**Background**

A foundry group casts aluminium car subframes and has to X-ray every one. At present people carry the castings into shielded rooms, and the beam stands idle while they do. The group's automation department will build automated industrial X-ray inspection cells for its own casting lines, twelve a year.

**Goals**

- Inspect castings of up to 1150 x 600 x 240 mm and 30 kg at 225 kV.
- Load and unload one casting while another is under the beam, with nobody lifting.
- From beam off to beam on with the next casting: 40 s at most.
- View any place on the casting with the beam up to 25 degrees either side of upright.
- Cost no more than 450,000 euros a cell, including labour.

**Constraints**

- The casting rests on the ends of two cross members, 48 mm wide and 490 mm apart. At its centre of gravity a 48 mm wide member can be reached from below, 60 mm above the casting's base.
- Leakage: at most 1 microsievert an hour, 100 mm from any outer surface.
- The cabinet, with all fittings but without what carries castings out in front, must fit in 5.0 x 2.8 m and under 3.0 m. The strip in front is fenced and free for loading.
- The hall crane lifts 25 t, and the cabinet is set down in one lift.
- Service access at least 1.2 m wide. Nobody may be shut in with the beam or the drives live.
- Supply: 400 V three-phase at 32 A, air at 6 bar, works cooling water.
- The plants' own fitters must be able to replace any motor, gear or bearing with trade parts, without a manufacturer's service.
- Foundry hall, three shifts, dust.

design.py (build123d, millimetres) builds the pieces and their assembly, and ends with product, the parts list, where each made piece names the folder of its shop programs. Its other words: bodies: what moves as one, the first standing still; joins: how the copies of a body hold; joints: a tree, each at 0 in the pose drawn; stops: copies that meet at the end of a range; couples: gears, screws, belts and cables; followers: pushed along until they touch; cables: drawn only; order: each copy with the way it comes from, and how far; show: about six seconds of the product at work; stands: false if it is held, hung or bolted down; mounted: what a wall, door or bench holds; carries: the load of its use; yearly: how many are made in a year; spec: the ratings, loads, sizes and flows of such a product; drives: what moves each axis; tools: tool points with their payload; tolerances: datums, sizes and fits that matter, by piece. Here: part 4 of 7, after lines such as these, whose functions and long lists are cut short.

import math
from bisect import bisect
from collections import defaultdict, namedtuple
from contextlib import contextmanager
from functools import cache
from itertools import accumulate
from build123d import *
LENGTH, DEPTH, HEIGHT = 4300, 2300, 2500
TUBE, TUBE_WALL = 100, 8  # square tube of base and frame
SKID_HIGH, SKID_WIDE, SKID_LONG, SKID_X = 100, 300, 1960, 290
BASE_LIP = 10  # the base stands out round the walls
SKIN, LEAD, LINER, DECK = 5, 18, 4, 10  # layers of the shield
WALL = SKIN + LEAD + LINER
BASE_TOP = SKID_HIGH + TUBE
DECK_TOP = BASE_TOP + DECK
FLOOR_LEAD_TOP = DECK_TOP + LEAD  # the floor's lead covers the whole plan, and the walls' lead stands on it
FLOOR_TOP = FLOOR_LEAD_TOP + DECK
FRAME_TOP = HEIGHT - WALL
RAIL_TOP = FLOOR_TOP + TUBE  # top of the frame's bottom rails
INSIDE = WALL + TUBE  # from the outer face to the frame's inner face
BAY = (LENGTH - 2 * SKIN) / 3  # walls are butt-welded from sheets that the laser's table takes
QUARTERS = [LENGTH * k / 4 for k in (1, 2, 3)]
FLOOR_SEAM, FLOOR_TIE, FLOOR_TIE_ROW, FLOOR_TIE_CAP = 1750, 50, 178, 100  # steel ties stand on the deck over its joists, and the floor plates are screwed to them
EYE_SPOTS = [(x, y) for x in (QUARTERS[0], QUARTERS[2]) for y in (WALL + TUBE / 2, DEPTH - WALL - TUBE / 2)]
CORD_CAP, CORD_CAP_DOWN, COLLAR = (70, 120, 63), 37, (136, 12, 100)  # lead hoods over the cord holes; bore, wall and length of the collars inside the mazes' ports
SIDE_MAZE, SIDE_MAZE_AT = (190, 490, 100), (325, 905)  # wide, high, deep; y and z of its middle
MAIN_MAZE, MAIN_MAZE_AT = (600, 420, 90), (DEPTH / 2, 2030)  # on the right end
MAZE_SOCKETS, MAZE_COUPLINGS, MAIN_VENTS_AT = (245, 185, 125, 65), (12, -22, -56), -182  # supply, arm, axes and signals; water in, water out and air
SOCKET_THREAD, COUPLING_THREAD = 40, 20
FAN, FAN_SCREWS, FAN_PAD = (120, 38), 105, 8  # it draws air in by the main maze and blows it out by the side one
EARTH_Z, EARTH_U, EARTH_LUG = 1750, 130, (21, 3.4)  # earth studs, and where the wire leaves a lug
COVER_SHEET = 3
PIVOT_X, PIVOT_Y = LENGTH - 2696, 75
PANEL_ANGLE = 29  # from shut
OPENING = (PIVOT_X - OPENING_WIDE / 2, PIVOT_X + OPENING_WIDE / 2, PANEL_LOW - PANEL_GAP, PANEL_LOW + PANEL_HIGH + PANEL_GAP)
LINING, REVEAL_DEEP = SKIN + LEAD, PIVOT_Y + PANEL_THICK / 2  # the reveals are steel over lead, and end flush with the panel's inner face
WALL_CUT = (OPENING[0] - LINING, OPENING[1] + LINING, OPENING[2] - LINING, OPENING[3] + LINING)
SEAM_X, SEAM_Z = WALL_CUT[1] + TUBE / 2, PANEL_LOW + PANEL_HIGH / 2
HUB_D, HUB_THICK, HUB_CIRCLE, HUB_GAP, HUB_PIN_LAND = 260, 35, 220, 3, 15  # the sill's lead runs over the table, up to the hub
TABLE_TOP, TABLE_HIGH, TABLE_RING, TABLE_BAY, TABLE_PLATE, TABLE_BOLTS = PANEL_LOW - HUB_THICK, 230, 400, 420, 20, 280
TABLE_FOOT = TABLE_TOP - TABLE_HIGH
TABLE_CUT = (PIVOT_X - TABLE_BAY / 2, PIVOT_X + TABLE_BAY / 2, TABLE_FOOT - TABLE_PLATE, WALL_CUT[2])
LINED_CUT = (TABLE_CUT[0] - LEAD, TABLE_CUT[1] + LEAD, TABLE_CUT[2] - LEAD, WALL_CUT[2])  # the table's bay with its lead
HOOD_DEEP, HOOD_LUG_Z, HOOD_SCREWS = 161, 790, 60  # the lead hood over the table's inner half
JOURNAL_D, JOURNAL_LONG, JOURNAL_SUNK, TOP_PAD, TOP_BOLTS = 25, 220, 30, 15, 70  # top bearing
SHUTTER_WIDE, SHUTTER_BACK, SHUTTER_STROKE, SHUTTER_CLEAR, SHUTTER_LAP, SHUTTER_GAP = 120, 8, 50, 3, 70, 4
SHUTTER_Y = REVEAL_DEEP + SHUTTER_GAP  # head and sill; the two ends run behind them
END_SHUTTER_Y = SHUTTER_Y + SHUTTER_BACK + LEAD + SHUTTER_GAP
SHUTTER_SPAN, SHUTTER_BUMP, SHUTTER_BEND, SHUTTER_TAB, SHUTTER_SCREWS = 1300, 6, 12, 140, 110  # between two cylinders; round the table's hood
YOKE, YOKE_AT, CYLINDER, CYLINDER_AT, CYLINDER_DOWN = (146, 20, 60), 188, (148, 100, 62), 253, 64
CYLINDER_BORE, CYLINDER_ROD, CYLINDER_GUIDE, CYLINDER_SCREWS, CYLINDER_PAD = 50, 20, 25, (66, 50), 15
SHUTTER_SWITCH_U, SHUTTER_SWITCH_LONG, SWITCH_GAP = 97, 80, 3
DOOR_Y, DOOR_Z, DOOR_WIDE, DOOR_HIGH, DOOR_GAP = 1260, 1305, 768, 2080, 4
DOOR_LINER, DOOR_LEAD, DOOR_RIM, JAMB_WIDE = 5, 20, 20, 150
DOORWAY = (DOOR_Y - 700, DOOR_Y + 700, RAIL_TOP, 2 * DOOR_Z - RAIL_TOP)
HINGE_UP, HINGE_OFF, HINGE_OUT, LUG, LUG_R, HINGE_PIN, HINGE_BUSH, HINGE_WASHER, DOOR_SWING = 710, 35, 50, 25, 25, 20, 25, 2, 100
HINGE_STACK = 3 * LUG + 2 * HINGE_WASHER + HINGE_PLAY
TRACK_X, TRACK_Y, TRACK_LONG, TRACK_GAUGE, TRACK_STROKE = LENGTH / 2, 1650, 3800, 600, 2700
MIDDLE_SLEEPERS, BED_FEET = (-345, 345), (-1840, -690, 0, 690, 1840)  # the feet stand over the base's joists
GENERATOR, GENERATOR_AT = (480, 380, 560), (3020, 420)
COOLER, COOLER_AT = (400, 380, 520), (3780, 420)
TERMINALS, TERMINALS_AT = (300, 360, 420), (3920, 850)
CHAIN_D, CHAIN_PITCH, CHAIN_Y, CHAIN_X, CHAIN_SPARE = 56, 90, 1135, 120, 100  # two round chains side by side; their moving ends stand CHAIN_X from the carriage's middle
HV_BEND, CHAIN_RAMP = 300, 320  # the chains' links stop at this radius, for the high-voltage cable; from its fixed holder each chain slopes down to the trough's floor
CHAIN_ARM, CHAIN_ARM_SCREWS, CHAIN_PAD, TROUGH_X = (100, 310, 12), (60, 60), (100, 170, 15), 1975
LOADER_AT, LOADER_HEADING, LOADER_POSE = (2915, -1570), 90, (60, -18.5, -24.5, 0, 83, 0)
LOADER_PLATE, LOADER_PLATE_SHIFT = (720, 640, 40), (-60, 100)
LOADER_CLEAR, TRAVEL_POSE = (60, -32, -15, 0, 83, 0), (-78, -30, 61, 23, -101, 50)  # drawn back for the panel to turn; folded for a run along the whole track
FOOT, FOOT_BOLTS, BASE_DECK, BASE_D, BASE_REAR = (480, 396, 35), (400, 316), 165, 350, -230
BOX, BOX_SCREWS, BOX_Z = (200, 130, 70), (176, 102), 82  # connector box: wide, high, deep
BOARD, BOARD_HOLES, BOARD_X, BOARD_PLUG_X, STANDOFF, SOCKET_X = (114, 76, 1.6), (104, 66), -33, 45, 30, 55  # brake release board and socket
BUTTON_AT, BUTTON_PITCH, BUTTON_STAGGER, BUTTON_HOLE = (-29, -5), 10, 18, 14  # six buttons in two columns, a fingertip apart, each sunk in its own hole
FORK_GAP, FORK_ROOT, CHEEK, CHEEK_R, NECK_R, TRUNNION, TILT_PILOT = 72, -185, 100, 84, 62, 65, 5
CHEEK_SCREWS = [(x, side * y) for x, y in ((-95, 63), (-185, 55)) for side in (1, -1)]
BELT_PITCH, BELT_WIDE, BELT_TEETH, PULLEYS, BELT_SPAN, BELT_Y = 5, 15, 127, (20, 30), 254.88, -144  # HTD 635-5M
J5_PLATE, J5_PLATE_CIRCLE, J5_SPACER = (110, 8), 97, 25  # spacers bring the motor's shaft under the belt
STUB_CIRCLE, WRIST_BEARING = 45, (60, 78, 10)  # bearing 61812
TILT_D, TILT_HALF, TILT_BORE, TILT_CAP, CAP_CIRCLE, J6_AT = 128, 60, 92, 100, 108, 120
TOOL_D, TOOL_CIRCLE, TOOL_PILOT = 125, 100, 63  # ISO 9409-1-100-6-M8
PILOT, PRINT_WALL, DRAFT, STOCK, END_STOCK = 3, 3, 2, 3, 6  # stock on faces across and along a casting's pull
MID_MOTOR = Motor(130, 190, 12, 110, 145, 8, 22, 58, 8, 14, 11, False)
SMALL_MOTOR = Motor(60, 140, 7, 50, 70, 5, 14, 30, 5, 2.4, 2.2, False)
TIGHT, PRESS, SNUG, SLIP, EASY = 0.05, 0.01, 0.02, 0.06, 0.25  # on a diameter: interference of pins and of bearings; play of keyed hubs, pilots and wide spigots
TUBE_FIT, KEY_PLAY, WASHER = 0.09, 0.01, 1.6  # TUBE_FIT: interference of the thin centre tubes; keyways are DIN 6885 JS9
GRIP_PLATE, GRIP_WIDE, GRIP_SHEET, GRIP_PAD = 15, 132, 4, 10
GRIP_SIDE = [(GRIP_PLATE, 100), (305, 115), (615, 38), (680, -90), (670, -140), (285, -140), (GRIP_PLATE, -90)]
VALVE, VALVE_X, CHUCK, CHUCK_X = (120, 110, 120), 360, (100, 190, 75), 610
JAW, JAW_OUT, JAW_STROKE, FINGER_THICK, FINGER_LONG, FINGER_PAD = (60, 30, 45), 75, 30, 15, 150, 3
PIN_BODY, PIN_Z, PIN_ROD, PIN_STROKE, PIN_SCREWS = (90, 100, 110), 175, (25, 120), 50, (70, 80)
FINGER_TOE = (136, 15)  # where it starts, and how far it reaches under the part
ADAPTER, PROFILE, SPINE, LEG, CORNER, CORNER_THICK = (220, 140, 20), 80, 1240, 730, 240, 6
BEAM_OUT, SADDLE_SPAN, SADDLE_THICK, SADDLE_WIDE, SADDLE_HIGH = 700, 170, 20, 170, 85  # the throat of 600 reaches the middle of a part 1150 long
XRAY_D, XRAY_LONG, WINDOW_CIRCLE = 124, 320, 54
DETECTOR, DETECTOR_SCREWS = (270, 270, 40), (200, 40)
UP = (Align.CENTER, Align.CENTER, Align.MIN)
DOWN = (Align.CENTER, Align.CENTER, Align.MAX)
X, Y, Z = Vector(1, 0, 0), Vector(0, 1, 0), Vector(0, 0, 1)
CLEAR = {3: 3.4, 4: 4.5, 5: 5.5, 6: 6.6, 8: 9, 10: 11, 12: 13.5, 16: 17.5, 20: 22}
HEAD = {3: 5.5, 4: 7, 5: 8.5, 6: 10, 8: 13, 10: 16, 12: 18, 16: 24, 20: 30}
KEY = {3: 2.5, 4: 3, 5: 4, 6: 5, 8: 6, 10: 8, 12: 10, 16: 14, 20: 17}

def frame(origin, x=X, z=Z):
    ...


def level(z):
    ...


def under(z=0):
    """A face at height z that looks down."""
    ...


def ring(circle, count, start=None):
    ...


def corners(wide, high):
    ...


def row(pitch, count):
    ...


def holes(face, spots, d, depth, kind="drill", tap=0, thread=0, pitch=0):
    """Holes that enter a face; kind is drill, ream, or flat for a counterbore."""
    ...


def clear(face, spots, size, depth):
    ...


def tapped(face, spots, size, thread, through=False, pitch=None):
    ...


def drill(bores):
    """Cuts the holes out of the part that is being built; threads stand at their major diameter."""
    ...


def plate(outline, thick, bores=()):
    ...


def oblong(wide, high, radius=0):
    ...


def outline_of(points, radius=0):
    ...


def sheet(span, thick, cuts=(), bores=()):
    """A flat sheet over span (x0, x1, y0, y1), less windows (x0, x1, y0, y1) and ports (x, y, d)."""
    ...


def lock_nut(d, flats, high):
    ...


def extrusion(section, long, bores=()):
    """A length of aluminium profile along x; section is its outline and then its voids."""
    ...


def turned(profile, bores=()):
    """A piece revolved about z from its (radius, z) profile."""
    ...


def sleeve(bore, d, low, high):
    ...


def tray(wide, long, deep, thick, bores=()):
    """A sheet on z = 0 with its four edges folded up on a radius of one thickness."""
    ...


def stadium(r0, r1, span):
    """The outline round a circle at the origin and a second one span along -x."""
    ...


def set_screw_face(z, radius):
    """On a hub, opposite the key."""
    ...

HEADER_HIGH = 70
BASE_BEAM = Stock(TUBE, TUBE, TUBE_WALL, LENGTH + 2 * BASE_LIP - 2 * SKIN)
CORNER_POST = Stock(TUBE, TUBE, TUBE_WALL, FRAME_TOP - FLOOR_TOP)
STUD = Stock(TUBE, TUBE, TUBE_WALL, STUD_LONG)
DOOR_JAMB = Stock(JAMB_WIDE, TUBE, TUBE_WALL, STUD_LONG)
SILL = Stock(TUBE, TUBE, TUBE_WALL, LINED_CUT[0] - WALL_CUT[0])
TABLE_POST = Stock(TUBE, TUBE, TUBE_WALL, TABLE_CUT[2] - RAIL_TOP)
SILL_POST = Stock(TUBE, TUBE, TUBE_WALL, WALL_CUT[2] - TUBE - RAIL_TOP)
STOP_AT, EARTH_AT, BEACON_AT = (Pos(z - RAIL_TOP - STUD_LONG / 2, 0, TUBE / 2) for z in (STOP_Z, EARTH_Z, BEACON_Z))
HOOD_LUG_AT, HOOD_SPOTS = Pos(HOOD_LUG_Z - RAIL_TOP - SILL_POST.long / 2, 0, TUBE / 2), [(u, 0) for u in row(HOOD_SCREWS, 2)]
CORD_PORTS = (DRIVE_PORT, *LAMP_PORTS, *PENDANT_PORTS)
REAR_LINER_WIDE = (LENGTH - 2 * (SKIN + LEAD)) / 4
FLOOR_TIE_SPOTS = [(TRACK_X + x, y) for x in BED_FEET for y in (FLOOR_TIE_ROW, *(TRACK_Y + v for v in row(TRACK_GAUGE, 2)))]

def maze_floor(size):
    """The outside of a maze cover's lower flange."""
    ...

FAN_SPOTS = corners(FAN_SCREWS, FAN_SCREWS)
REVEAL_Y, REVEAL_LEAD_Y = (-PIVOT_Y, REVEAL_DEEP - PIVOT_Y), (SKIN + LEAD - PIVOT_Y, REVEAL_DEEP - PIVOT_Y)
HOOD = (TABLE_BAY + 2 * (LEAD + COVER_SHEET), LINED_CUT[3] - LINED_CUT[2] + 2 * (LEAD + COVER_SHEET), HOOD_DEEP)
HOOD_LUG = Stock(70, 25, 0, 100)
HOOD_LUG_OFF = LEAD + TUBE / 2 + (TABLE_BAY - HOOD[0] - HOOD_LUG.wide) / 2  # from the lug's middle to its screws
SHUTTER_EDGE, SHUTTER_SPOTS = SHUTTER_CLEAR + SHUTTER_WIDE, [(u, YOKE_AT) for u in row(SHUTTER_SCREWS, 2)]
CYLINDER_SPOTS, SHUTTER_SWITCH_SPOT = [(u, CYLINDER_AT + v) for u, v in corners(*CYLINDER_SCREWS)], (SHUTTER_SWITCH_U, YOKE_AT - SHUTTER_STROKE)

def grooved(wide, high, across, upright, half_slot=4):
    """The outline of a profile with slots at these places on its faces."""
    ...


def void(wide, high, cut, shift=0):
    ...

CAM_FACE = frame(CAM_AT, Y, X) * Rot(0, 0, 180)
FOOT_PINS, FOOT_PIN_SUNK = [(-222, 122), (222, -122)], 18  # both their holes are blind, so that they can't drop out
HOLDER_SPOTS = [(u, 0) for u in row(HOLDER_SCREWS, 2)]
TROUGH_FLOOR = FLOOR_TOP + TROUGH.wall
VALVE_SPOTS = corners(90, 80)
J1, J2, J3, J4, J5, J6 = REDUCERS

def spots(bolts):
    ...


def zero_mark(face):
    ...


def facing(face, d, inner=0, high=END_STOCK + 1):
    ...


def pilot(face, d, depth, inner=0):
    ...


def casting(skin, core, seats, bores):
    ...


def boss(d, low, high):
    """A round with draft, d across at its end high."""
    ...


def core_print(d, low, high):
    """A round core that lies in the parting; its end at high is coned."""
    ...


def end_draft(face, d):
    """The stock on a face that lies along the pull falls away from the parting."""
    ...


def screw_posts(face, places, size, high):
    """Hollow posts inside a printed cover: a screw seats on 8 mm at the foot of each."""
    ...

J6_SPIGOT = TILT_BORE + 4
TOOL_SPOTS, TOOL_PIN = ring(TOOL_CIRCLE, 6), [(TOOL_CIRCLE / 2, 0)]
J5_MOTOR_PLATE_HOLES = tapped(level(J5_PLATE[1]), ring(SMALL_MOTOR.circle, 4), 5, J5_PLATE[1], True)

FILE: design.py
def make_j5_motor_plate():
    with BuildPart() as part:
        with BuildSketch():
            Circle(J5_PLATE[0] / 2 + 1)
            Circle(SMALL_MOTOR.pilot / 2 + 0.2, mode=Mode.SUBTRACT)
            with Locations(*ring(J5_PLATE_CIRCLE, 4, 0)):
                SlotOverall(9, 6, mode=Mode.SUBTRACT)  # the plate slides to tighten the belt
        extrude(amount=J5_PLATE[1])
        drill(J5_MOTOR_PLATE_HOLES)
    return part.part


def make_motor_spacer():
    return sleeve(5.3, 10, 0, J5_SPACER)


TOOL_PORTS = frame((-130, 77, 17), X, Y), [(0, 0), (-12, 0)]  # where the tool's line and air hose leave the cable cover


def cheek_cover(deep, ports=()):
    with BuildPart() as cover:
        extrude(stadium(CHEEK_R, NECK_R, BELT_SPAN), amount=deep)
        fillet(cover.edges().group_by(Axis.Z)[-1], 9)
        with BuildPart(mode=Mode.SUBTRACT) as room:
            extrude(stadium(CHEEK_R - PRINT_WALL, NECK_R - PRINT_WALL, BELT_SPAN), amount=deep - PRINT_WALL)
            fillet(room.edges().group_by(Axis.Z)[-1], 9 - PRINT_WALL)
        screw_posts(level(0), CHEEK_SCREWS, 4, deep - 2.5)
        drill(ports)
    return cover.part


def make_belt_cover():
    return cheek_cover(60)


def make_cable_cover():
    return cheek_cover(34, holes(*TOOL_PORTS, 10, 12))


def make_wrist_bearing_outer_ring():
    bore, d, wide = WRIST_BEARING
    return turned([(36.05, 0), ((d + PRESS) / 2, 0), ((d + PRESS) / 2, wide), (36.05, wide), (36.05, 7.05), (37.05, 7.05), (37.05, 2.95), (36.05, 2.95)])


def make_wrist_bearing_inner_ring():
    bore, d, wide = WRIST_BEARING
    return turned([(bore / 2, 0), (32.5, 0), (32.5, 1), (36, 1), (36, 3), (37, 3), (37, 7), (36, 7), (36, 9), (32.5, 9), (32.5, wide), (bore / 2, wide)])


STUB_LONG = CHEEK - TRUNNION
WRIST_STUB_PROFILE = [(15, 0), (28.9, 0), ((WRIST_BEARING[0] - SLIP) / 2, 1), ((WRIST_BEARING[0] - SLIP) / 2, STUB_LONG - 12),
                      ((WRIST_BEARING[0] + PRESS) / 2, STUB_LONG - 11),
                      ((WRIST_BEARING[0] + PRESS) / 2, STUB_LONG + 0.5), (32.4, STUB_LONG + 0.5), (32.4, STUB_LONG + 2.5), (31.9, STUB_LONG + 3), (17, STUB_LONG + 3),
                      (15, STUB_LONG + 1)]  # its collar keeps the bearing in
WRIST_STUB_HOLES = clear(level(STUB_LONG + 3), ring(STUB_CIRCLE, 4), 5, STUB_LONG + 3)


def make_wrist_stub():
    return turned(WRIST_STUB_PROFILE, WRIST_STUB_HOLES)


# Tilt body
TILT_FRONT, TILT_REAR = frame((TILT_HALF, 0, 0), Z, X), frame((-TILT_HALF, 0, 0), Z, -X)
STUB_FACE, CARRIER_FACE = frame((0, TRUNNION, 0), X, Y), frame((0, -TRUNNION, 0), X, -Y)
TILT_BODY_SEATS = [facing(TILT_FRONT, TILT_D + 8, TILT_BORE - 6), pilot(TILT_FRONT, J6_SPIGOT, 5, TILT_BORE - 6), facing(TILT_REAR, TILT_D + 8, TILT_BORE - 6),
                   *[seat for face, d in ((STUB_FACE, WRIST_BEARING[0]), (CARRIER_FACE, J5.carrier))
                     for seat in (facing(face * level(TILT_PILOT), 124, 0, STOCK + 1), pilot(face * level(TILT_PILOT), d, TILT_PILOT))]]
TILT_BODY_HOLES = (tapped(TILT_FRONT, spots(J6.case_screws), 5, 14) + tapped(TILT_REAR, ring(CAP_CIRCLE, 4), 4, 10)
                   + [b._replace(depth=24) for b in tapped(CARRIER_FACE, spots(J5.out_screws), 8, 17)]
                   + tapped(STUB_FACE, ring(STUB_CIRCLE, 4), 5, 14) + holes(STUB_FACE, [(0, 0)], 25, 26) + zero_mark(Pos(0, 3 - TRUNNION, 58)))


@cache
def tilt_body_skin():
    with BuildPart() as skin:
        Cylinder(TILT_D / 2, 2 * (TILT_HALF + END_STOCK), rotation=(0, 90, 0))
        end_draft(TILT_FRONT, 2 * TILT_D)
        end_draft(TILT_REAR, 2 * TILT_D)
        with Locations(STUB_FACE, CARRIER_FACE):
            add(boss(115, -TRUNNION, TILT_PILOT + STOCK))
    return skin.part


@cache
def tilt_body_core():
    with BuildPart() as core:
        with Locations(TILT_FRONT, TILT_REAR):
            add(core_print(TILT_BORE, -TILT_HALF, 50))
    return core.part


def make_tilt_body():
    return casting(tilt_body_skin(), tilt_body_core(), TILT_BODY_SEATS, TILT_BODY_HOLES)


def make_wrist_cap():
    with BuildPart() as cap:
        Cylinder(TILT_D / 2, TILT_CAP, align=UP)
        fillet(cap.edges().sort_by(Axis.Z)[-1], 26)
        with BuildPart(mode=Mode.SUBTRACT) as room:
            Cylinder(TILT_D / 2 - PRINT_WALL, TILT_CAP - PRINT_WALL, align=UP)
            fillet(room.edges().sort_by(Axis.Z)[-1], 26 - PRINT_WALL)
        with PolarLocations(CAP_CIRCLE / 2 + 1, 4, 45):
            Box(15, 14, 8, align=UP)
        drill(clear(level(8), ring(CAP_CIRCLE, 4), 4, 8) + holes(level(TILT_CAP), ring(CAP_CIRCLE, 4), 8.5, 30))
    return cap.part


# Connector box and what it holds
BUTTON_SPOTS = [(BUTTON_AT[0] + BUTTON_STAGGER * (k % 2 - 0.5), BUTTON_AT[1] - y) for k, y in enumerate(row(BUTTON_PITCH, 6))]  # on the board


def make_connector_box():
    wide, high, deep = BOX
    with BuildPart() as box:
        extrude(oblong(wide, high - 4, 12), amount=deep)
        fillet(box.edges().group_by(Axis.Z)[-1], 4)
        extrude(oblong(wide - 2 * PRINT_WALL, high - 4 - 2 * PRINT_WALL, 12 - PRINT_WALL), amount=deep - 4, mode=Mode.SUBTRACT)
        screw_posts(level(0), corners(*BOX_SCREWS), 5, deep - 3)
        floor, recess = STANDOFF + 5.5, (BUTTON_STAGGER + 26, 5 * BUTTON_PITCH + 26)  # over the brake buttons
        with Locations((BOARD_X + BUTTON_AT[0], BUTTON_AT[1], floor)):
            add(plate(oblong(*(size + 2 * PRINT_WALL for size in recess), 10 + PRINT_WALL), deep - floor - 1))
            add(level(2) * plate(oblong(*recess, 10), deep), mode=Mode.SUBTRACT)
        drill(holes(Pos(BOARD_X, 0, floor + 2), BUTTON_SPOTS, BUTTON_HOLE, 2))
        drill(holes(level(deep), [(SOCKET_X, 0)], SOCKET_THREAD + 0.6, 4))
    return box.part


def make_harness_socket():
    return turned([(0, -16), (SOCKET_THREAD / 2, -16), (SOCKET_THREAD / 2, 0), (27, 0), (27, 5), (22, 5), (22, 30), (18, 30), (18, 10), (0, 10)])


def make_socket_nut():
    return lock_nut(SOCKET_THREAD, 46, 6)


def make_brake_board():
    return plate(oblong(*BOARD[:2]), BOARD[2], holes(level(BOARD[2]), corners(*BOARD_HOLES), 3.2, BOARD[2]))


STANDOFF_HOLES = tapped(level(STANDOFF), [(0, 0)], 3, 6)


def make_standoff():
    with BuildPart() as post:
        with BuildSketch():
            RegularPolygon(2.75, 6, major_radius=False)
        extrude(amount=STANDOFF)
        Cylinder(1.5, 6, align=DOWN)
        drill(STANDOFF_HOLES)
    return post.part


LOADER_PLATE_HOLES = (tapped(level(LOADER_PLATE[2]), corners(*FOOT_BOLTS), 20, LOADER_PLATE[2], True) + holes(level(LOADER_PLATE[2]), FOOT_PINS, 12, FOOT_PIN_SUNK, "ream")
                      + holes(Pos(*LOADER_PLATE_SHIFT, LOADER_PLATE[2]), corners(LOADER_PLATE[0] - 70, LOADER_PLATE[1] - 70), 24, LOADER_PLATE[2]))


def make_loader_plate():
    with BuildPart() as part:
        with BuildSketch():
            with Locations(LOADER_PLATE_SHIFT):
                RectangleRounded(*LOADER_PLATE[:2], 15)
        extrude(amount=LOADER_PLATE[2])
        drill(LOADER_PLATE_HOLES)
    return part.part


# ---------------------------------------------------------------- Gripper

GRIPPER_PLATE_SEATS = [pilot(under(), TOOL_PILOT, 6)]
GRIPPER_PLATE_HOLES = clear(level(GRIP_PLATE), TOOL_SPOTS, 8, GRIP_PLATE) + holes(under(), TOOL_PIN, 8, GRIP_PLATE, "ream")
GRIP_INSIDE = GRIP_WIDE - 2 * GRIP_SHEET
PAD_PORT, PIN_AIR = (VALVE_X + CHUCK_X) / 2, 90  # where the air lines pass pad and strap
PAD_SPAN = (GRIP_SIDE[5][0], GRIP_SIDE[4][0], -GRIP_INSIDE / 2, GRIP_INSIDE / 2)
CHUCK_SPOTS = corners(80, 60)
GRIPPER_PAD_HOLES = (tapped(Pos(VALVE_X, 0, GRIP_PAD), VALVE_SPOTS, 6, GRIP_PAD, True) + tapped(Pos(CHUCK_X, 0, GRIP_PAD), CHUCK_SPOTS, 8, GRIP_PAD, True))
FINGER_SPOTS = [(u, 0) for u in row(34, 2)]
FINGER_HOLES = tapped(level(FINGER_THICK), FINGER_SPOTS, 8, FINGER_THICK, True)
PIN_CYLINDER_HOLES = tapped(under(), corners(*PIN_SCREWS), 8, 16)
PIN_SHELF_HOLES = clear(level(GRIP_PAD), corners(*PIN_SCREWS), 8, GRIP_PAD)


def make_gripper_plate():
    low, high = -GRIP_SIDE[0][1] - 9, PIN_Z - GRIP_PAD
    outline = outline_of([(low, -GRIP_WIDE / 2 - 8), (-low, -GRIP_WIDE / 2 - 8), (high, -52), (high, 52), (-low, GRIP_WIDE / 2 + 8), (low, GRIP_WIDE / 2 + 8)], 6)
    return casting(plate(outline, GRIP_PLATE), [], GRIPPER_PLATE_SEATS, GRIPPER_PLATE_HOLES)


def make_gripper_side():
    with BuildPart() as side:
        with BuildSketch():
            add(outline_of(GRIP_SIDE))
            with Locations((346, 35)):
                Circle(6, mode=Mode.SUBTRACT)
            with Locations((312, -65)):
                SlotOverall(80, 8, rotation=75, mode=Mode.SUBTRACT)  # for straps round the air lines
        extrude(amount=GRIP_SHEET)
    return side.part


def make_gripper_strap():
    return sheet((0, GRIP_SIDE[1][0] - GRIP_PLATE - 2, *PAD_SPAN[2:]), GRIP_SHEET, [(PIN_AIR - GRIP_PLATE, 0, 30), (190, 260, -40, 40)])


def make_gripper_pad():
    return sheet(PAD_SPAN, GRIP_PAD, [(PAD_PORT, 0, 50)], GRIPPER_PAD_HOLES)


def make_valve_block():
    with BuildPart() as block:
        extrude(oblong(*VALVE[:2], 5), amount=15)
        Box(VALVE[0] - 50, VALVE[1], VALVE[2], align=UP)
        Box(VALVE[0], 50, VALVE[2] - 15, align=UP)
        drill(clear(level(15), VALVE_SPOTS, 6, 15))
    return block.part


def jaw_slide(long, play):
    """The T that runs in the gripper's body; z leaves the body."""
    with BuildPart() as slide:
        with Locations(level(-20 - play)):
            Box(JAW[0] + 2 * play, long, 10 + 2 * play, align=UP)
            Box(JAW[0] - 20 + 2 * play, long, 21 + play, align=UP)
    return slide.part


def make_gripper_body():
    with BuildPart() as part:
        extrude(oblong(*CHUCK[:2], 6), amount=CHUCK[2])
        with Locations(*[(0, side * (JAW_OUT - JAW_STROKE / 2), CHUCK[2]) for side in (1, -1)]):
            add(jaw_slide(JAW[1] + JAW_STROKE, 0.05), mode=Mode.SUBTRACT)
        drill(clear(level(CHUCK[2]), CHUCK_SPOTS, 8, CHUCK[2]))
    return part.part


def make_gripper_jaw():
    with BuildPart() as jaw:
        add(jaw_slide(JAW[1], 0))
        with Locations(level(1)):
            Box(*JAW, align=UP)
        drill(clear(frame((0, JAW[1] / 2, JAW[2] / 2 + 3), X, Y), FINGER_SPOTS, 8, JAW[1]))
    return jaw.part


def make_finger():
    return plate(outline_of([(-45, -15), (115, -15), (124, 75), (85, FINGER_LONG), (55, FINGER_LONG), (40, 95), (-45, 20)], 8), FINGER_THICK, FINGER_HOLES)


def make_finger_pad():
    return plate(outline_of([(45, 60), (115, 60), (115, 80), (86, FINGER_TOE[0] - 4), (56, FINGER_TOE[0] - 4), (45, 92)], 4), FINGER_PAD)


def make_finger_toe():
    """The part lies on the two toes, so that it is held by shape and not by friction."""
    return plate(outline_of([(54, FINGER_TOE[0]), (89, FINGER_TOE[0]), (83, FINGER_LONG - 2), (57, FINGER_LONG - 2)], 2), FINGER_TOE[1])


def make_pin_shelf():
    return plate(oblong(PIN_BODY[0] + 4, PIN_BODY[1] + 4, 6), GRIP_PAD, PIN_SHELF_HOLES)


def make_pin_cylinder():
    with BuildPart() as part:
        extrude(oblong(*PIN_BODY[:2], 6), amount=PIN_BODY[2])
        with Locations(level(20)):
            Cylinder(20.05, PIN_STROKE + 20, align=UP, mode=Mode.SUBTRACT)
            Cylinder(PIN_ROD[0] / 2 + 0.05, PIN_BODY[2], align=UP, mode=Mode.SUBTRACT)
        drill(PIN_CYLINDER_HOLES)
    return part.part


def make_pin_rod():
    r, low, tip = PIN_ROD[0] / 2, 20 + PIN_STROKE, PIN_BODY[2] + PIN_ROD[1]
    return turned([(0, low), (20, low), (20, low + 20), (r, low + 20), (r, tip - 10), (r - 5, tip), (0, tip)])


# ---------------------------------------------------------------- C-frame with tube and detector

SLOTS = (-20, 20)
PROFILE_ROOM, WEBS = PROFILE - 8, (6, 8.5)  # two webs take the corner bolts' clamping
OUTER_CELL = [(u, v) for u, v in grooved(PROFILE_ROOM, PROFILE_ROOM, SLOTS, SLOTS, 8) if v > 0] + [(u, WEBS[1]) for u in row(PROFILE_ROOM, 2)]
PROFILE_SECTION = [grooved(PROFILE, PROFILE, SLOTS, SLOTS), OUTER_CELL, [(-u, -v) for u, v in OUTER_CELL], void(PROFILE_ROOM, 2 * WEBS[0], 1)]
SPINE_X, LEG_Z, LEG_X = ADAPTER[2] + PROFILE / 2, (SPINE - PROFILE) / 2, ADAPTER[2] + PROFILE + LEG / 2
CORNER_BOLTS = [(0, 0), (0, -PROFILE), (0, -2 * PROFILE), (PROFILE, 0), (2 * PROFILE, 0)]  # from where spine and leg cross
SPINE_BOLTS = [(u, v) for u in row(170, 2) for v in SLOTS]
SADDLE_X = [BEAM_OUT + u for u in row(SADDLE_SPAN, 2)]
PROFILE_SIDE = frame((0, PROFILE / 2, 0), X, Y)
SLOT_FLOOR = 9  # what a screw's head bears on, inside the profile


def keyholes(side, where):
    """Screw holes in the wall on that side of a profile, and holes across from them that pass the heads."""
    return [b for d, turn, depth in ((CLEAR[8], side, SLOT_FLOOR), (14.5, -side, PROFILE / 2 + WEBS[1])) for u, v in where
            for b in holes(frame((u, v, turn * PROFILE / 2), X, Z * turn), [(0, 0)], d, depth + 1)]


SPINE_HOLES = clear(PROFILE_SIDE, [(side * (LEG_Z + v), 0) for side in (1, -1) for u, v in CORNER_BOLTS if not u], 8, PROFILE) + keyholes(-1, SPINE_BOLTS)
LEG_CROSS_HOLES = clear(PROFILE_SIDE, [(SPINE_X + u - LEG_X, 0) for u, _ in CORNER_BOLTS if u], 8, PROFILE)
TUBE_LEG_HOLES = LEG_CROSS_HOLES + keyholes(-1, [(x - LEG_X, v) for x in SADDLE_X for v in SLOTS])
DETECTOR_LEG_HOLES = LEG_CROSS_HOLES + keyholes(1, [(BEAM_OUT - LEG_X + u, v) for u, v in corners(*DETECTOR_SCREWS)])
FRAME_ADAPTER_SEATS, ADAPTER_HOLDER = [pilot(under(), TOOL_PILOT, 6)], frame((0, ADAPTER[1] / 2, ADAPTER[2] / 2), X, Y)
FRAME_ADAPTER_HOLES = (clear(level(ADAPTER[2]), TOOL_SPOTS, 8, ADAPTER[2]) + holes(level(ADAPTER[2]), TOOL_SPOTS, 14, 9, "flat")
                       + tapped(level(ADAPTER[2]), SPINE_BOLTS, 8, ADAPTER[2], True)
                       + holes(under(), TOOL_PIN, 8, ADAPTER[2], "ream") + tapped(ADAPTER_HOLDER, HOLDER_SPOTS, 8, 16))
CAP_SCREWS, CAP_EAR, SADDLE_GAP = [(u, 0) for u in row(XRAY_D + 25, 2)], 30, 1
SADDLE_HOLES = (tapped(frame((0, SADDLE_HIGH, SADDLE_THICK / 2), X, Y), [(v, 0) for v in SLOTS], 8, 18)
                + tapped(frame((0, SADDLE_GAP, SADDLE_THICK / 2), X, -Y), CAP_SCREWS, 8, 20))
SADDLE_CAP_HOLES = clear(frame((0, -CAP_EAR, SADDLE_THICK / 2), X, -Y), CAP_SCREWS, 8, CAP_EAR - SADDLE_GAP)
WINDOW_FACE = under(-XRAY_D / 2 - 8)
XRAY_TUBE_HOLES = tapped(WINDOW_FACE, ring(WINDOW_CIRCLE, 4), 4, 10)
COLLIMATOR_PROFILE = [(11, 0), (34, 0), (34, 8), (22, 8), (22, 24), (21, 25), (15, 25)]  # its cone just covers the detector's corners
COLLIMATOR_HOLES = clear(level(8), ring(WINDOW_CIRCLE, 4), 4, 8)
DETECTOR_HOLES = tapped(under(), corners(*DETECTOR_SCREWS), 8, 16)
TRAY_HOLES = clear(level(COVER_SHEET), corners(*DETECTOR_SCREWS), 8, COVER_SHEET)


def make_frame_adapter():
    return casting(plate(oblong(*ADAPTER[:2], 12), ADAPTER[2]), [], FRAME_ADAPTER_SEATS, FRAME_ADAPTER_HOLES)


def make_spine():
    return extrusion(PROFILE_SECTION, SPINE, SPINE_HOLES)


def make_tube_leg():
    return extrusion(PROFILE_SECTION, LEG, TUBE_LEG_HOLES)


def make_detector_leg():
    return extrusion(PROFILE_SECTION, LEG, DETECTOR_LEG_HOLES)


def make_corner_plate():
    h, far = PROFILE / 2, CORNER - PROFILE / 2
    with BuildPart() as part:
        with BuildSketch():
            add(outline_of([(-h, h), (-h, -far), (h, -far), (far, -h), (far, h)], 5))
            add(outline_of([(h + 5, -h - 5), (h + 5, -far + 45), (far - 45, -h - 5)], 8), mode=Mode.SUBTRACT)
        extrude(amount=CORNER_THICK)
        drill(clear(level(CORNER_THICK), CORNER_BOLTS, 8, CORNER_THICK))
    return part.part


def make_saddle():
    w = SADDLE_WIDE / 2
    with BuildPart() as saddle:
        with BuildSketch():
            add(outline_of([(-w, SADDLE_GAP), (w, SADDLE_GAP), (w, 45), (PROFILE / 2, SADDLE_HIGH), (-PROFILE / 2, SADDLE_HIGH), (-w, 45)]))
            Circle(XRAY_D / 2, mode=Mode.SUBTRACT)
        extrude(amount=SADDLE_THICK)
        drill(SADDLE_HOLES)
    return saddle.part


def make_saddle_cap():
    with BuildPart() as cap:
        with BuildSketch():
            Circle(XRAY_D / 2 + 11)
            with Locations((0, -SADDLE_GAP)):
                Rectangle(SADDLE_WIDE, CAP_EAR - SADDLE_GAP, align=(Align.CENTER, Align.MAX))
                Rectangle(2 * SADDLE_WIDE, SADDLE_WIDE, align=(Align.CENTER, Align.MIN), mode=Mode.SUBTRACT)
            Circle(XRAY_D / 2, mode=Mode.SUBTRACT)
        extrude(amount=SADDLE_THICK)
        drill(SADDLE_CAP_HOLES)
    return cap.part


def make_xray_tube():
    """Its origin is the focal spot."""
    with BuildPart() as tube:
        with Locations(frame((120, 0, 0), Y, -X)):
            add(turned([(0, 0), (XRAY_D / 2 - 6, 0), (XRAY_D / 2, 6), (XRAY_D / 2, XRAY_LONG - 30), (48, XRAY_LONG - 25), (48, XRAY_LONG), (0, XRAY_LONG)]))
        with Locations(WINDOW_FACE):
            Cylinder(35, 40, align=DOWN)
        drill(XRAY_TUBE_HOLES)
    return tube.part


def make_collimator():
    return turned(COLLIMATOR_PROFILE, COLLIMATOR_HOLES)


DETECTOR_TRAY = (DETECTOR[0] + 16, DETECTOR[1] + 16, DETECTOR[2] - 12, COVER_SHEET)


def make_detector_tray():
    return tray(*DETECTOR_TRAY, TRAY_HOLES)


def make_detector():
    with BuildPart() as panel:
        extrude(oblong(*DETECTOR[:2], 10), amount=DETECTOR[2])
        with Locations(level(DETECTOR[2])):
            Box(210, 210, 1, align=DOWN, mode=Mode.SUBTRACT)  # the active area
        drill(DETECTOR_HOLES)
    return panel.part


# ---------------------------------------------------------------- Standard parts: screws on what moves go in with thread locker


@cache
def make_screw(size, long):
    with BuildPart() as screw:
        Cylinder(HEAD[size] / 2, size, align=UP)
        Cylinder(size / 2, long, align=DOWN)
        with BuildSketch(Plane.XY.offset(size)):
            RegularPolygon(KEY[size] / 2, 6, major_radius=False)
        extrude(amount=-0.55 * size, mode=Mode.SUBTRACT)
    return screw.part


@cache
def make_nut(size):
    with BuildPart() as nut:
        with BuildSketch():
            RegularPolygon(HEAD[size] / 2, 6, major_radius=False)
            Circle(size / 2, mode=Mode.SUBTRACT)
        extrude(amount={8: 6.8, 10: 8.4, 12: 10.8}[size])
    return nut.part


@cache
def make_setscrew(size, long):
    with BuildPart() as screw:
        add(turned([(0, 0), (size / 2, 0), (size / 2, 0.1 * size - long), (0.4 * size, -long), (0, -long)]))
        with BuildSketch():
            RegularPolygon(size / 4, 6, major_radius=False)
        extrude(amount=-size / 2, mode=Mode.SUBTRACT)
    return screw.part


def make_washer(size):
    return sleeve(size + 0.4, 2 * size, 0, WASHER)


@cache
def make_dowel(size, long):
    return turned([(0, 0), (size / 2 - 0.5, 0), (size / 2, 1.5), (size / 2, long - 1.5), (size / 2 - 0.5, long), (0, long)])


# ================================================================ Layout: where each copy stands, what holds it, and the order of work

places, bodies = defaultdict(list), defaultdict(list, cabinet=[])
joins, order, joints, couples, followers, drives, stops, tools = [], [], [], [], [], [], [], []
benches, ways_out = [order], [()]


def place(piece, at, body="cabinet", **held):
    """One more copy of the piece; held names the copies that it is joined to, by kind of join."""
    places[piece].append(at)
    name = f"{piece}-{len(places[piece])}"
    bodies[body].append(name)
    for kind, others in held.items():
        joins.extend([name, other, kind] for other in ([others] if isinstance(others, str) else others))
    return name


def put(names, way=None, travel=0):
    step = {"put": [names] if isinstance(names, str) else list(names)}
    if way is not None:
        step.update({"path": [tuple(move) for move in (way * travel, *ways_out[-1])]} if ways_out[-1] else {"from": tuple(way), "travel": travel})
    benches[-1].append(step)
    return names


def fit(piece, at, way=None, travel=0, body="cabinet", **held):
    return put(place(piece, at, body, **held), way, travel)


def fit_all(piece, where, way, travel, body="cabinet", **held):
    return put([place(piece, at, body, **held) for at in where], way, travel)


@contextmanager
def way_out(*moves):
    """What is fitted inside this block comes in by these further moves, from its place outward."""
    ways_out.append(moves)
    yield
    ways_out.pop()


@contextmanager
def aside(name):
    """What is fitted inside this block is built up on a bench first."""
    benches.append([])
    with way_out():
        yield "@" + name
    order.append({"group": name, "steps": benches.pop()})


def pour(piece, at, on):
    """Resin, cast in place."""
    benches[-1].append({"put": [place(piece, at, glue=on)], "in_place": "poured"})


def out(face):
    return Plane(face).z_dir


def screws(size, long, face, where, body="cabinet"):
    return fit_all(f"Screw M{size}x{long}", [face * Pos(u, v) for u, v in where], out(face), long + 2, body)


def screws_from_the_side(size, long, face, where, body, reach, *then):
    """Screws that have something over them: each is brought in from outside their circle."""
    for u, v in where:
        with way_out(((face * Pos(u, v)).position - face.position).normalized() * reach, *then):
            screws(size, long, face, [(u, v)], body)


def bolts(size, long, grip, face, where, body):
    screws(size, long, face, where, body)
    fit_all(f"Nut M{size}", [face * Pos(u, v) * under(-grip) for u, v in where], -out(face), long - grip + 2, body)


def dowels(size, long, face, where, sunk, body, into):
    return fit_all(f"Dowel {size}x{long}", [face * Pos(u, v, -sunk) for u, v in where], out(face), long + 2, body, press=into)


def posed(name, drawn, pose):
    return {f"{name} J{k + 1}": round(to - at, 3) for k, (at, to) in enumerate(zip(drawn, pose))}


def hinge(name, on, moves, at, span=None, **more):
    joints.append({"name": name, "type": "hinge", "on": on, "moves": moves, "at": tuple(at.position), "axis": tuple(out(at)), **({"range": span} if span else {}),
                   **more})


def slide(name, on, moves, at, way, span, **more):
    joints.append({"name": name, "type": "slide", "on": on, "moves": moves, "at": tuple(at.position), "axis": tuple(way), "range": span, **more})


def set_screw(size, long, at, z, shaft, body="cabinet"):
    head = at * set_screw_face(z, shaft / 2 + long)
    fit(f"Setscrew M{size}x{long}", head, out(head), long + 12, body)


def hose_holder(at, long, body, *moves):
    with way_out(*moves, THROUGH_ROOF):
        fit("Hose holder", at, out(at), 30, body)
    with way_out(*moves or [at.y_axis.direction * 90], THROUGH_ROOF):
        screws(8, long, at * level(8), HOLDER_SPOTS, body)


def earth_stud(at, on, body="cabinet"):
    fit("Earth stud", at, out(at), 20, body, weld=on)


def earth_lug(at, body="cabinet"):
    fit("Earth lug", at * level(1), out(at), 20, body)
    fit("Nut M8", at * level(3), out(at), 20, body)


def motor_on(kind, motor, at, body, rotor_body, long):
    """A servo motor, pushed into its seat and screwed down; its key drives the hub that it slides into."""
    parts = [place(kind, at, body), place(kind + " rotor", at, rotor_body)]
    put(parts, -out(at), motor.reach + 5)
    screws(motor.screw, long, at * under(-motor.lip), ring(motor.circle, 4), body)
    hinge(rotor_body, body, rotor_body, at)
    return parts


def drive(joint, motor_parts, rated, peak, speed, brake=True):
    drives.append({"joint": joint, "by": motor_parts, "rated": round(rated), "peak": round(peak), "speed": speed, "brake": brake})


def lengthwise(y, z, x=LENGTH / 2):
    return Pos(x, y, z)


def crosswise(x, z, y=DEPTH / 2):
    return frame((x, y, z), Y, Z)


def upright(x, y, low, stock, facing_way=X):
    return frame((x, y, low + stock.long / 2), Z, facing_way)


def front(y):
    """A sheet of a long wall, lying on the viewer's side of y."""
    return frame((0, y, 0), X, -Y)


def end(x):
    """A sheet of an end wall, lying to the right of x."""
    return frame((x, 0, 0), Y, X)


def left_and_right(x, y, z, thick):
    """A sheet that lies left of x, and the same sheet turned over on the right."""
    return Pos(x, y, z), frame((x, y, z + thick), -X, -Z)


def hinge_frame(door, v):
    """On a hinge's axis, in the middle of the leaf's lug."""
    return door * frame((-HINGE_OFF, v, HINGE_OUT), X, -Y)


NEAR, FAR, RIGHT = WALL + TUBE / 2, DEPTH - WALL - TUBE / 2, LENGTH - WALL - TUBE / 2
HALF_TURN = Pos(LENGTH, DEPTH, 0) * Rot(0, 0, 180)
OVER_WALLS = HEIGHT + 50
THROUGH_ROOF = Z * OVER_WALLS

# ---- Base
joist_x = (TUBE / 2 - BASE_LIP, SKID_X, SKIN + BAY, LENGTH / 2, LENGTH - SKIN - BAY, LENGTH - SKID_X, LENGTH + BASE_LIP - TUBE / 2)
base_z = SKID_HIGH + TUBE / 2
beams = [fit("Base beam", lengthwise(TUBE / 2 - BASE_LIP, base_z))]
joists = fit_all("Base joist", [crosswise(x, base_z) for x in joist_x], Z, TUBE + 5, weld=beams[0])
beams.append(fit("Base beam", lengthwise(DEPTH + BASE_LIP - TUBE / 2, base_z), Y, 50, weld=joists))
for beam, y in zip(beams, (TUBE / 2 - BASE_LIP, DEPTH + BASE_LIP - TUBE / 2)):
    for side in (-1, 1):
        fit("Beam cap", frame((LENGTH / 2 + side * BASE_BEAM.long / 2, y, base_z), Y, X * side), X * side, 20, weld=beam)
skids = [fit("Middle skid" if k == 3 else "Wide skid", crosswise(joist_x[k], SKID_HIGH / 2), -Y, DEPTH, weld=joists[k]) for k in (1, 3, 5)]
decks = [fit("Deck plate", Pos(SKIN + (k + 0.5) * BAY, DEPTH / 2, BASE_TOP), Z, 50, weld=beams + joists[2 * k:2 * k + 3]) for k in range(3)]

# ---- Floor: ties join deck and floor plates through the lead
for x, y in FLOOR_TIE_SPOTS:
    fit("Floor tie", Pos(x, y, DECK_TOP), Z, 50, weld=decks[int((x - SKIN) // BAY)])
floor_lead = fit("Floor lead", level(DECK_TOP), Z, 60, glue=decks)
floor_at = lambda x: bisect((FLOOR_SEAM, LENGTH - FLOOR_SEAM), x)
bed_spots = [(TRACK_X + x, TRACK_Y + y) for x in BED_FEET for y in row(TRACK_GAUGE, 2)]

UNITS = (("Generator", GENERATOR, GENERATOR_AT), ("Cooler", COOLER, COOLER_AT), ("Terminal box", TERMINALS, TERMINALS_AT))
unit_spots = [(at[0] + side * (size[0] / 2 + 30), at[1]) for _, size, at in UNITS for side in (-1, 1)]
CHAIN_FOOT = Pos(TRACK_X + CHAIN_X + CHAIN_RAMP, CHAIN_Y, TROUGH_FLOOR + CHAIN_PAD[2])

# ---- Floor plates, frame and liners are welded up as one cage, before they meet any lead
with aside("cage") as group:
    floors = [fit("Floor plate", level(FLOOR_LEAD_TOP), glue=floor_lead)]
    for piece, at in (("Middle floor plate", level(FLOOR_LEAD_TOP)), ("Floor plate", frame((LENGTH, 0, FLOOR_TOP), -X, -Z))):
        floors.append(fit(piece, at, X, 50, weld=floors[-1], glue=floor_lead))
    for x, y in bed_spots + unit_spots:
        fit("Floor pad", Pos(x, y, FLOOR_TOP), Z, 50, weld=floors[floor_at(x)])
    trough = fit("Chain trough", Pos(TROUGH_X, CHAIN_Y, FLOOR_TOP), Z, 60, weld=floors)
    fit("Chain pad", CHAIN_FOOT * level(-CHAIN_PAD[2]), Z, 80, weld=trough)
    posts = [fit("Corner post", upright(x, y, FLOOR_TOP, CORNER_POST), Z, 50, weld=floors[floor_at(x)]) for x in (NEAR, RIGHT) for y in (NEAR, FAR)]
    low_z, top_z = FLOOR_TOP + TUBE / 2, FRAME_TOP - TUBE / 2
    near_rail, far_rail = [fit("Bottom rail", lengthwise(y, low_z), Z, HEIGHT, weld=[*floors, posts[k], posts[k + 2]]) for k, y in enumerate((NEAR, FAR))]
    threshold = fit("Threshold", crosswise(NEAR, low_z), Z, HEIGHT, weld=[floors[0], *posts[:2]])
    end_rail = fit("Cross rail", crosswise(RIGHT, low_z), Z, HEIGHT, weld=[floors[2], *posts[2:]])
    SERVICE_STUD = upright((SEAM_X + RIGHT) / 2, NEAR, RAIL_TOP, STUD, Y)
    front_studs = fit_all("Stud", [upright(x, NEAR, RAIL_TOP, STUD) for x in (WALL_CUT[0] - TUBE / 2, SEAM_X)], Z, 50, weld=near_rail)
    front_studs.append(fit("Service stud", SERVICE_STUD, Z, 50, weld=near_rail))
    rear_studs = fit_all("Stud", [upright(x, FAR, RAIL_TOP, STUD) for x in QUARTERS], Z, 50, weld=far_rail)
    end_studs = fit_all("Stud", [upright(RIGHT, DEPTH * k / 3, RAIL_TOP, STUD) for k in (1, 2)], Z, 50, weld=end_rail)
    jamb_at = [upright(NEAR, y, RAIL_TOP, DOOR_JAMB) for y in (DOORWAY[0] - JAMB_WIDE / 2, DOORWAY[1] + JAMB_WIDE / 2)]
    jambs = fit_all("Door jamb", jamb_at, Z, 50, weld=threshold)
    DOOR_FRAMES = [frame((0, DOOR_Y - side * (DOOR_WIDE + DOOR_GAP / 2), DOOR_Z), Y * side, -X) for side in (1, -1)]
    for door, jamb in zip(DOOR_FRAMES, jambs):
        fit_all("Wall lug", [hinge_frame(door, v) * level(z - LUG / 2) for v in (-HINGE_UP, HINGE_UP) for z in row(HINGE_STACK - LUG, 2)], -X, 50, weld=jamb)
    JAMB_EARTHS, FRAME_EARTH = [at * EARTH_AT * Rot(0, 0, 180) for at in jamb_at], frame((LENGTH - INSIDE, DEPTH / 3, 850), -Z, -X)
    DOOR_EARTHS = [frame((0, (door * Pos(EARTH_U, 0)).position.Y, EARTH_Z), -Z, X) for door in DOOR_FRAMES]
    earth_stud(FRAME_EARTH, end_studs[0])
    header = fit("Door header", crosswise(NEAR, DOORWAY[3] + HEADER_HIGH / 2, DOOR_Y), Z, 200, weld=jambs)
    table_post = fit("Table post", upright(PIVOT_X, NEAR, RAIL_TOP, TABLE_POST), Y, 200, weld=near_rail)
    sill_posts = fit_all("Sill post", [upright(x, NEAR, RAIL_TOP, SILL_POST, Y) for x in (LINED_CUT[0] - TUBE / 2, LINED_CUT[1] + TUBE / 2)], Y, 200, weld=near_rail)
    sill_x = (WALL_CUT[0] + SILL.long / 2, WALL_CUT[1] - SILL.long / 2)
    sills = [fit("Sill", lengthwise(NEAR, WALL_CUT[2] - TUBE / 2, x), Y, 200, weld=[front_studs[k], sill_posts[k]]) for k, x in enumerate(sill_x)]
    lintel = fit("Lintel", lengthwise(NEAR, WALL_CUT[3] + TUBE / 2, PIVOT_X), Y, 200, weld=front_studs[:2])
    top_rails = [fit("Top rail", lengthwise(y, top_z), Z, 200, weld=[*studs, posts[k], posts[k + 2]]) for k, (y, studs) in enumerate(((NEAR, front_studs), (FAR, rear_studs)))]
    for x, on in ((NEAR, posts[:2] + jambs), (RIGHT, posts[2:] + end_studs)):
        fit("Cross rail", crosswise(x, top_z), Z, 200, weld=on)
    for k, (x, y) in enumerate(EYE_SPOTS):
        fit("Eye boss", Pos(x, y, FRAME_TOP), Z, 60, weld=top_rails[k % 2])
    table_plate = fit("Table plate", Pos(PIVOT_X, PIVOT_Y, TABLE_CUT[2]), -Y, 400, weld=[table_post, *sill_posts])
    BEARING_FACE = Pos(PIVOT_X, PIVOT_Y, WALL_CUT[3] + TUBE + TOP_PAD)
    fit("Bearing pad", BEARING_FACE * level(-TOP_PAD), Z, 50, weld=lintel)
    SHUTTERS = {"sill shutter": (frame((PIVOT_X, SHUTTER_Y, OPENING[2]), X, Y), row(SHUTTER_SPAN, 2), sills),
                "head shutter": (frame((PIVOT_X, SHUTTER_Y, OPENING[3]), -X, Y), row(SHUTTER_SPAN, 2), [lintel] * 2),
                "left shutter": (frame((OPENING[0], END_SHUTTER_Y, SEAM_Z), -Z, Y), [0], front_studs[:1]),
                "right shutter": (frame((OPENING[1], END_SHUTTER_Y, SEAM_Z), Z, Y), [0], front_studs[1:2])}  # frame, places of the cylinders, and what carries them
    for at, tabs, members in SHUTTERS.values():
        for u, member in zip(tabs, members):
            fit("Cylinder pad", at * Pos(u, 0, -CYLINDER_DOWN - CYLINDER_PAD), Y, 200, weld=member)
    front_liners = [fit(f"{part} front liner", front(WALL), -Y, 250, weld=on)
                    for part, on in (("Lower", [posts[0], near_rail, *front_studs[:2]]), ("Upper", [posts[0], top_rails[0], lintel, *front_studs[:2]]),
                                     ("Right", [posts[2], *front_studs[1:]]))]
    rear_liners = [fit("Rear liner", Pos(SKIN + LEAD + k * REAR_LINER_WIDE, 0, 0) * front(DEPTH - SKIN - LEAD), Y, 50, weld=[top_rails[1], far_rail]) for k in range(4)]
    door_liners = [fit(f"{part} door wall liner", end(SKIN + LEAD), -X, 120, weld=[posts[k], jambs[k]]) for k, part in enumerate(("Near", "Far"))]
    FAN_FACE = end(WALL + FAN_PAD) * Pos(*SIDE_MAZE_AT)
    fit("Fan pad", FAN_FACE * level(-FAN_PAD), X, 150, weld=door_liners[0])
    end_liners = [fit("End liner", at, X, 50, weld=[posts[2 + k], end_studs[k]]) for k, at in enumerate((end(LENGTH - WALL), HALF_TURN * end(SKIN + LEAD)))]
put(group, Z, 60)
with way_out(Z * 30, Y * 150, THROUGH_ROOF):
    screws(16, 25, level(FLOOR_TOP), FLOOR_TIE_SPOTS)
with way_out(Y * 250, THROUGH_ROOF):
    for x, y in FLOOR_TIE_SPOTS[::3]:
        fit("Floor tie lead", Pos(x, y, FLOOR_TOP), Z, 60, glue=floors[floor_at(x)])
with way_out(THROUGH_ROOF):
    for at, jamb, turn in zip(jamb_at, jambs, (0, 180)):
        fit_all("Jamb lead", [at * Pos(DOOR_Z + v - at.position.Z, 0) * Rot(0, 0, turn) for v in (-HINGE_UP, HINGE_UP)], X, 200, glue=jamb)
earth_lug(FRAME_EARTH)
for at in JAMB_EARTHS:
    fit("Earth lug", at, X, 20)
    screws(8, 10, at * level(2), [(0, 0)])

# ---- The opening and the table's bay are lined with lead; steel reveals, which come with the front skin, cover it
LINING_Y, HEAD_FACE = PIVOT_Y + sum(REVEAL_LEAD_Y) / 2, Pos(PIVOT_X, PIVOT_Y, OPENING[3])
fit("Bay floor lead", Pos(PIVOT_X, PIVOT_Y, LINED_CUT[2]), Y, 300, glue=table_plate)
for x, post in zip((LINED_CUT[0], TABLE_CUT[1]), sill_posts):
    fit("Bay side lead", frame((x, LINING_Y, (TABLE_FOOT + TABLE_CUT[3]) / 2), Z, X), -Y, 300, glue=post)
sill_leads = [fit("Sill lead", at, -Y, 200, glue=sill) for at, sill in zip(left_and_right(PIVOT_X, PIVOT_Y, WALL_CUT[2], LEAD), sills)]
head_lead = fit("Head lead", HEAD_FACE * level(SKIN), -Y, 200, glue=lintel)
reveal_leads = [fit("Reveal lead", frame((x, LINING_Y, SEAM_Z), Z, X), -Y, 200, glue=on) for x, on in zip((WALL_CUT[0], OPENING[1] + SKIN), front_studs)]

# ---- Walls: the lead is bonded to the liners and the skins to the lead; short cold stitches join the skins to the base and to each other, and earth them
door_wall_lead = fit("Door wall lead", end(SKIN), -X, 120, glue=door_liners)
end_lead = fit("End lead", end(LENGTH - SKIN - LEAD), X, 50, glue=end_liners)
front_lead = fit("Front lead", front(SKIN + LEAD), -Y, 250, glue=front_liners)
rear_lead = fit("Rear lead", front(DEPTH - SKIN), Y, 50, glue=rear_liners)

MAIN_FACE = frame((LENGTH, *MAIN_MAZE_AT), Y, X)
MAZE_FLOOR = MAIN_FACE * under(MAIN_MAZE[2]) * maze_floor(MAIN_MAZE)


def maze(kind, size, face, walls, sockets=(), couplings=()):
    with aside(f"{kind} maze") as group:
        cover = fit(f"{kind} maze cover", face * under(size[2]))
        fit(f"{kind} maze lead", face * under(size[2] - COVER_SHEET), -out(face), size[2], glue=cover)
        for piece, nut, high, where in (("Harness socket", "Socket nut", 6, sockets), ("Bulkhead coupling", "Coupling nut", 3, couplings)):
            for u in where:
                fit(piece, MAZE_FLOOR * Pos(u, 0), -Z, 30)
                fit(nut, MAZE_FLOOR * Pos(u, 0, -COVER_SHEET - high), Z, 30)
    joins.extend([cover, wall, "weld"] for wall in walls)
    put(group, out(face), 50)


with aside("door wall") as group:
    door_wall_skins = [fit("Near door wall skin", end(0), weld=joists[0], glue=door_wall_lead)]
    door_wall_skins.append(fit("Far door wall skin", end(0), Y, 50, weld=[door_wall_skins[0], joists[0]], glue=door_wall_lead))
    maze("Side", SIDE_MAZE, frame((0, *SIDE_MAZE_AT), -Y, -X), door_wall_skins[:1])
put(group, -X, 120)
with aside("end wall") as group:
    end_skins = [fit("End skin", end(LENGTH - SKIN), weld=joists[-1], glue=end_lead)]
    end_skins.append(fit("End skin", HALF_TURN * end(0), Y, 50, weld=[end_skins[0], joists[-1]], glue=end_lead))
    maze("Main", MAIN_MAZE, MAIN_FACE, end_skins, MAZE_SOCKETS, MAZE_COUPLINGS)
put(group, X, 50)
with aside("front wall") as group:
    front_skins = [fit("Lower front skin", front(SKIN), weld=[beams[0], door_wall_skins[0]], glue=front_lead)]
    front_skins.append(fit("Upper front skin", front(SKIN), Z, 50, weld=[front_skins[0], door_wall_skins[0]], glue=front_lead))
    front_skins.append(fit("Right front skin", front(SKIN), X, 50, weld=[*front_skins, beams[0], end_skins[0]], glue=front_lead))
    surround = fit("Surround", front(0), -Y, 50, weld=front_skins[:2])
    reveals = [fit("Sill reveal", at, Y, 200, weld=surround, glue=lead) for at, lead in zip(left_and_right(PIVOT_X, PIVOT_Y, OPENING[2] - SKIN, SKIN), sill_leads)]
    reveals += [fit("Jamb reveal", frame((x, REVEAL_DEEP / 2, SEAM_Z), Z, X), Y, 200, weld=[surround, reveals[k]], glue=reveal_leads[k]) for k, x in enumerate((OPENING[0] - SKIN, OPENING[1]))]
    reveals.append(fit("Head reveal", HEAD_FACE, Y, 200, weld=[surround, *reveals[2:]], glue=head_lead))
put(group, -Y, 250)
with aside("rear wall") as group:
    rear_skins = [fit("Rear skin", front(DEPTH), weld=[beams[1], door_wall_skins[1]], glue=rear_lead)]
    for k in (1, 2, 3):
        rear_skins.append(fit("Rear skin", Pos(k * LENGTH / 4, 0, 0) * front(DEPTH), X, 50, weld=[rear_skins[-1], beams[1], *end_skins[1:] * (k == 3)], glue=rear_lead))
put(group, Y, 50)
with way_out(THROUGH_ROOF):
    for (x, z, _), liner in zip(CORD_PORTS, (0, 1, 1, 2, 2)):
        fit("Wall grommet", frame((x, WALL, z), X, Y), Y, 200, press=front_liners[liner])
        fit("Cord lead", frame((x, WALL + CORD_CAP[2], z - CORD_CAP_DOWN), -X, -Y), Y, 200, glue=front_liners[liner])
    main_port = frame((LENGTH - WALL, *MAIN_MAZE_AT), Y, -X)
    fit("Port grommet", main_port, -X, 200, press=end_lead)
    fit("Collar lead", main_port, -X, 200, glue=end_liners)
with way_out(X * 120, THROUGH_ROOF):
    put([place("Fan frame", FAN_FACE), place("Fan rotor", FAN_FACE)], X, 20)
    screws(4, 45, FAN_FACE * level(FAN[1]), FAN_SPOTS)
    fit("Collar lead", FAN_FACE * level(-FAN_PAD), X, 60, glue=door_liners[0])

# ---- Revolving panel
TABLE = Pos(PIVOT_X, PIVOT_Y, TABLE_TOP)
PANEL_MOTOR_AT = TABLE * CAM_FACE
DIAL = TABLE * Rot(0, 0, PANEL_ANGLE)
PANEL = DIAL * level(HUB_THICK)
with aside("rotary table") as group:
    table = put([place("Rotary table case", TABLE), place("Rotary table dial", DIAL, "panel"), place("Rotary table cam", PANEL_MOTOR_AT, "panel rotor")])
    panel_motor = motor_on("Axis motor", MID_MOTOR, PANEL_MOTOR_AT, "cabinet", "panel rotor", 25)
put(group, -Y, 500)
for side, moves in ((1, [Y * -300]), (-1, [Y * 300, THROUGH_ROOF])):
    with way_out(*moves):
        screws(16, 40, TABLE * under(-TABLE_HIGH - TABLE_PLATE), [(u, side * TABLE_BOLTS / 2) for u in row(TABLE_BOLTS, 2)])
HOOD_AT = frame((PIVOT_X, REVEAL_DEEP + HOOD_DEEP, (LINED_CUT[2] + LINED_CUT[3]) / 2), X, -Y)
hood_lugs = [frame((PIVOT_X + side * (HOOD[0] + HOOD_LUG.wide) / 2, INSIDE + HOOD_LUG.high / 2, HOOD_LUG_Z), Z * side, Y) for side in (-1, 1)]
with aside("table hood") as group:
    hood = fit("Table hood", HOOD_AT)
    fit_all("Hood lug", hood_lugs, -Y, 50, weld=hood)
    fit("Table hood lead", HOOD_AT, -Y, 200, glue=hood)
with way_out(Y * 250, THROUGH_ROOF):
    put(group, Y, 50)
    for at in hood_lugs:
        screws(8, 35, at * Pos(0, HOOD_LUG_OFF, HOOD_LUG.high / 2), HOOD_SPOTS)
PANEL_SHUT = {"panel": -PANEL_ANGLE, **posed("loader", LOADER_POSE, LOADER_CLEAR)}
CYLINDER_PULL = 990  # at 6 bar
for name, (at, tabs, _) in SHUTTERS.items():
    kind, cylinders = name.capitalize() if len(tabs) > 1 else "End shutter", []
    with aside(name) as group:
        shutter = fit(kind, at, body=name)
        fit(kind + " lead", at if kind == "Sill shutter" else at * level(SHUTTER_BACK), Y, 250, name, glue=shutter)
    with way_out(Y * 400, THROUGH_ROOF):
        for seat in (at * Pos(u, 0) for u in tabs):
            cylinders += put([place("Shutter cylinder", seat), place("Shutter rod", seat, name)], Y, 30)
            screws(8, 80, seat * level(CYLINDER[2] - CYLINDER_DOWN), CYLINDER_SPOTS)
            fit("Shutter switch", seat * Pos(*SHUTTER_SWITCH_SPOT) * under(-SWITCH_GAP), Y, 30)
            fit("Switch nut", seat * Pos(*SHUTTER_SWITCH_SPOT, -CYLINDER_DOWN), Y, 70)
        put(group, Y, 30)
        for u in tabs:
            screws(8, 22, at * Pos(u, 0, SHUTTER_BACK), SHUTTER_SPOTS, name)
    slide(name, "cabinet", name, at * Pos(tabs[0], CYLINDER_AT), -at.y_axis.direction, [0, SHUTTER_STROKE], after=PANEL_SHUT)
    drive(name, cylinders[:2], CYLINDER_PULL, CYLINDER_PULL, 100, False)
PANEL_FACES = [PANEL * Rot(0, 0, turn) for turn in (180, 0)]  # y leaves the face; the outer one first
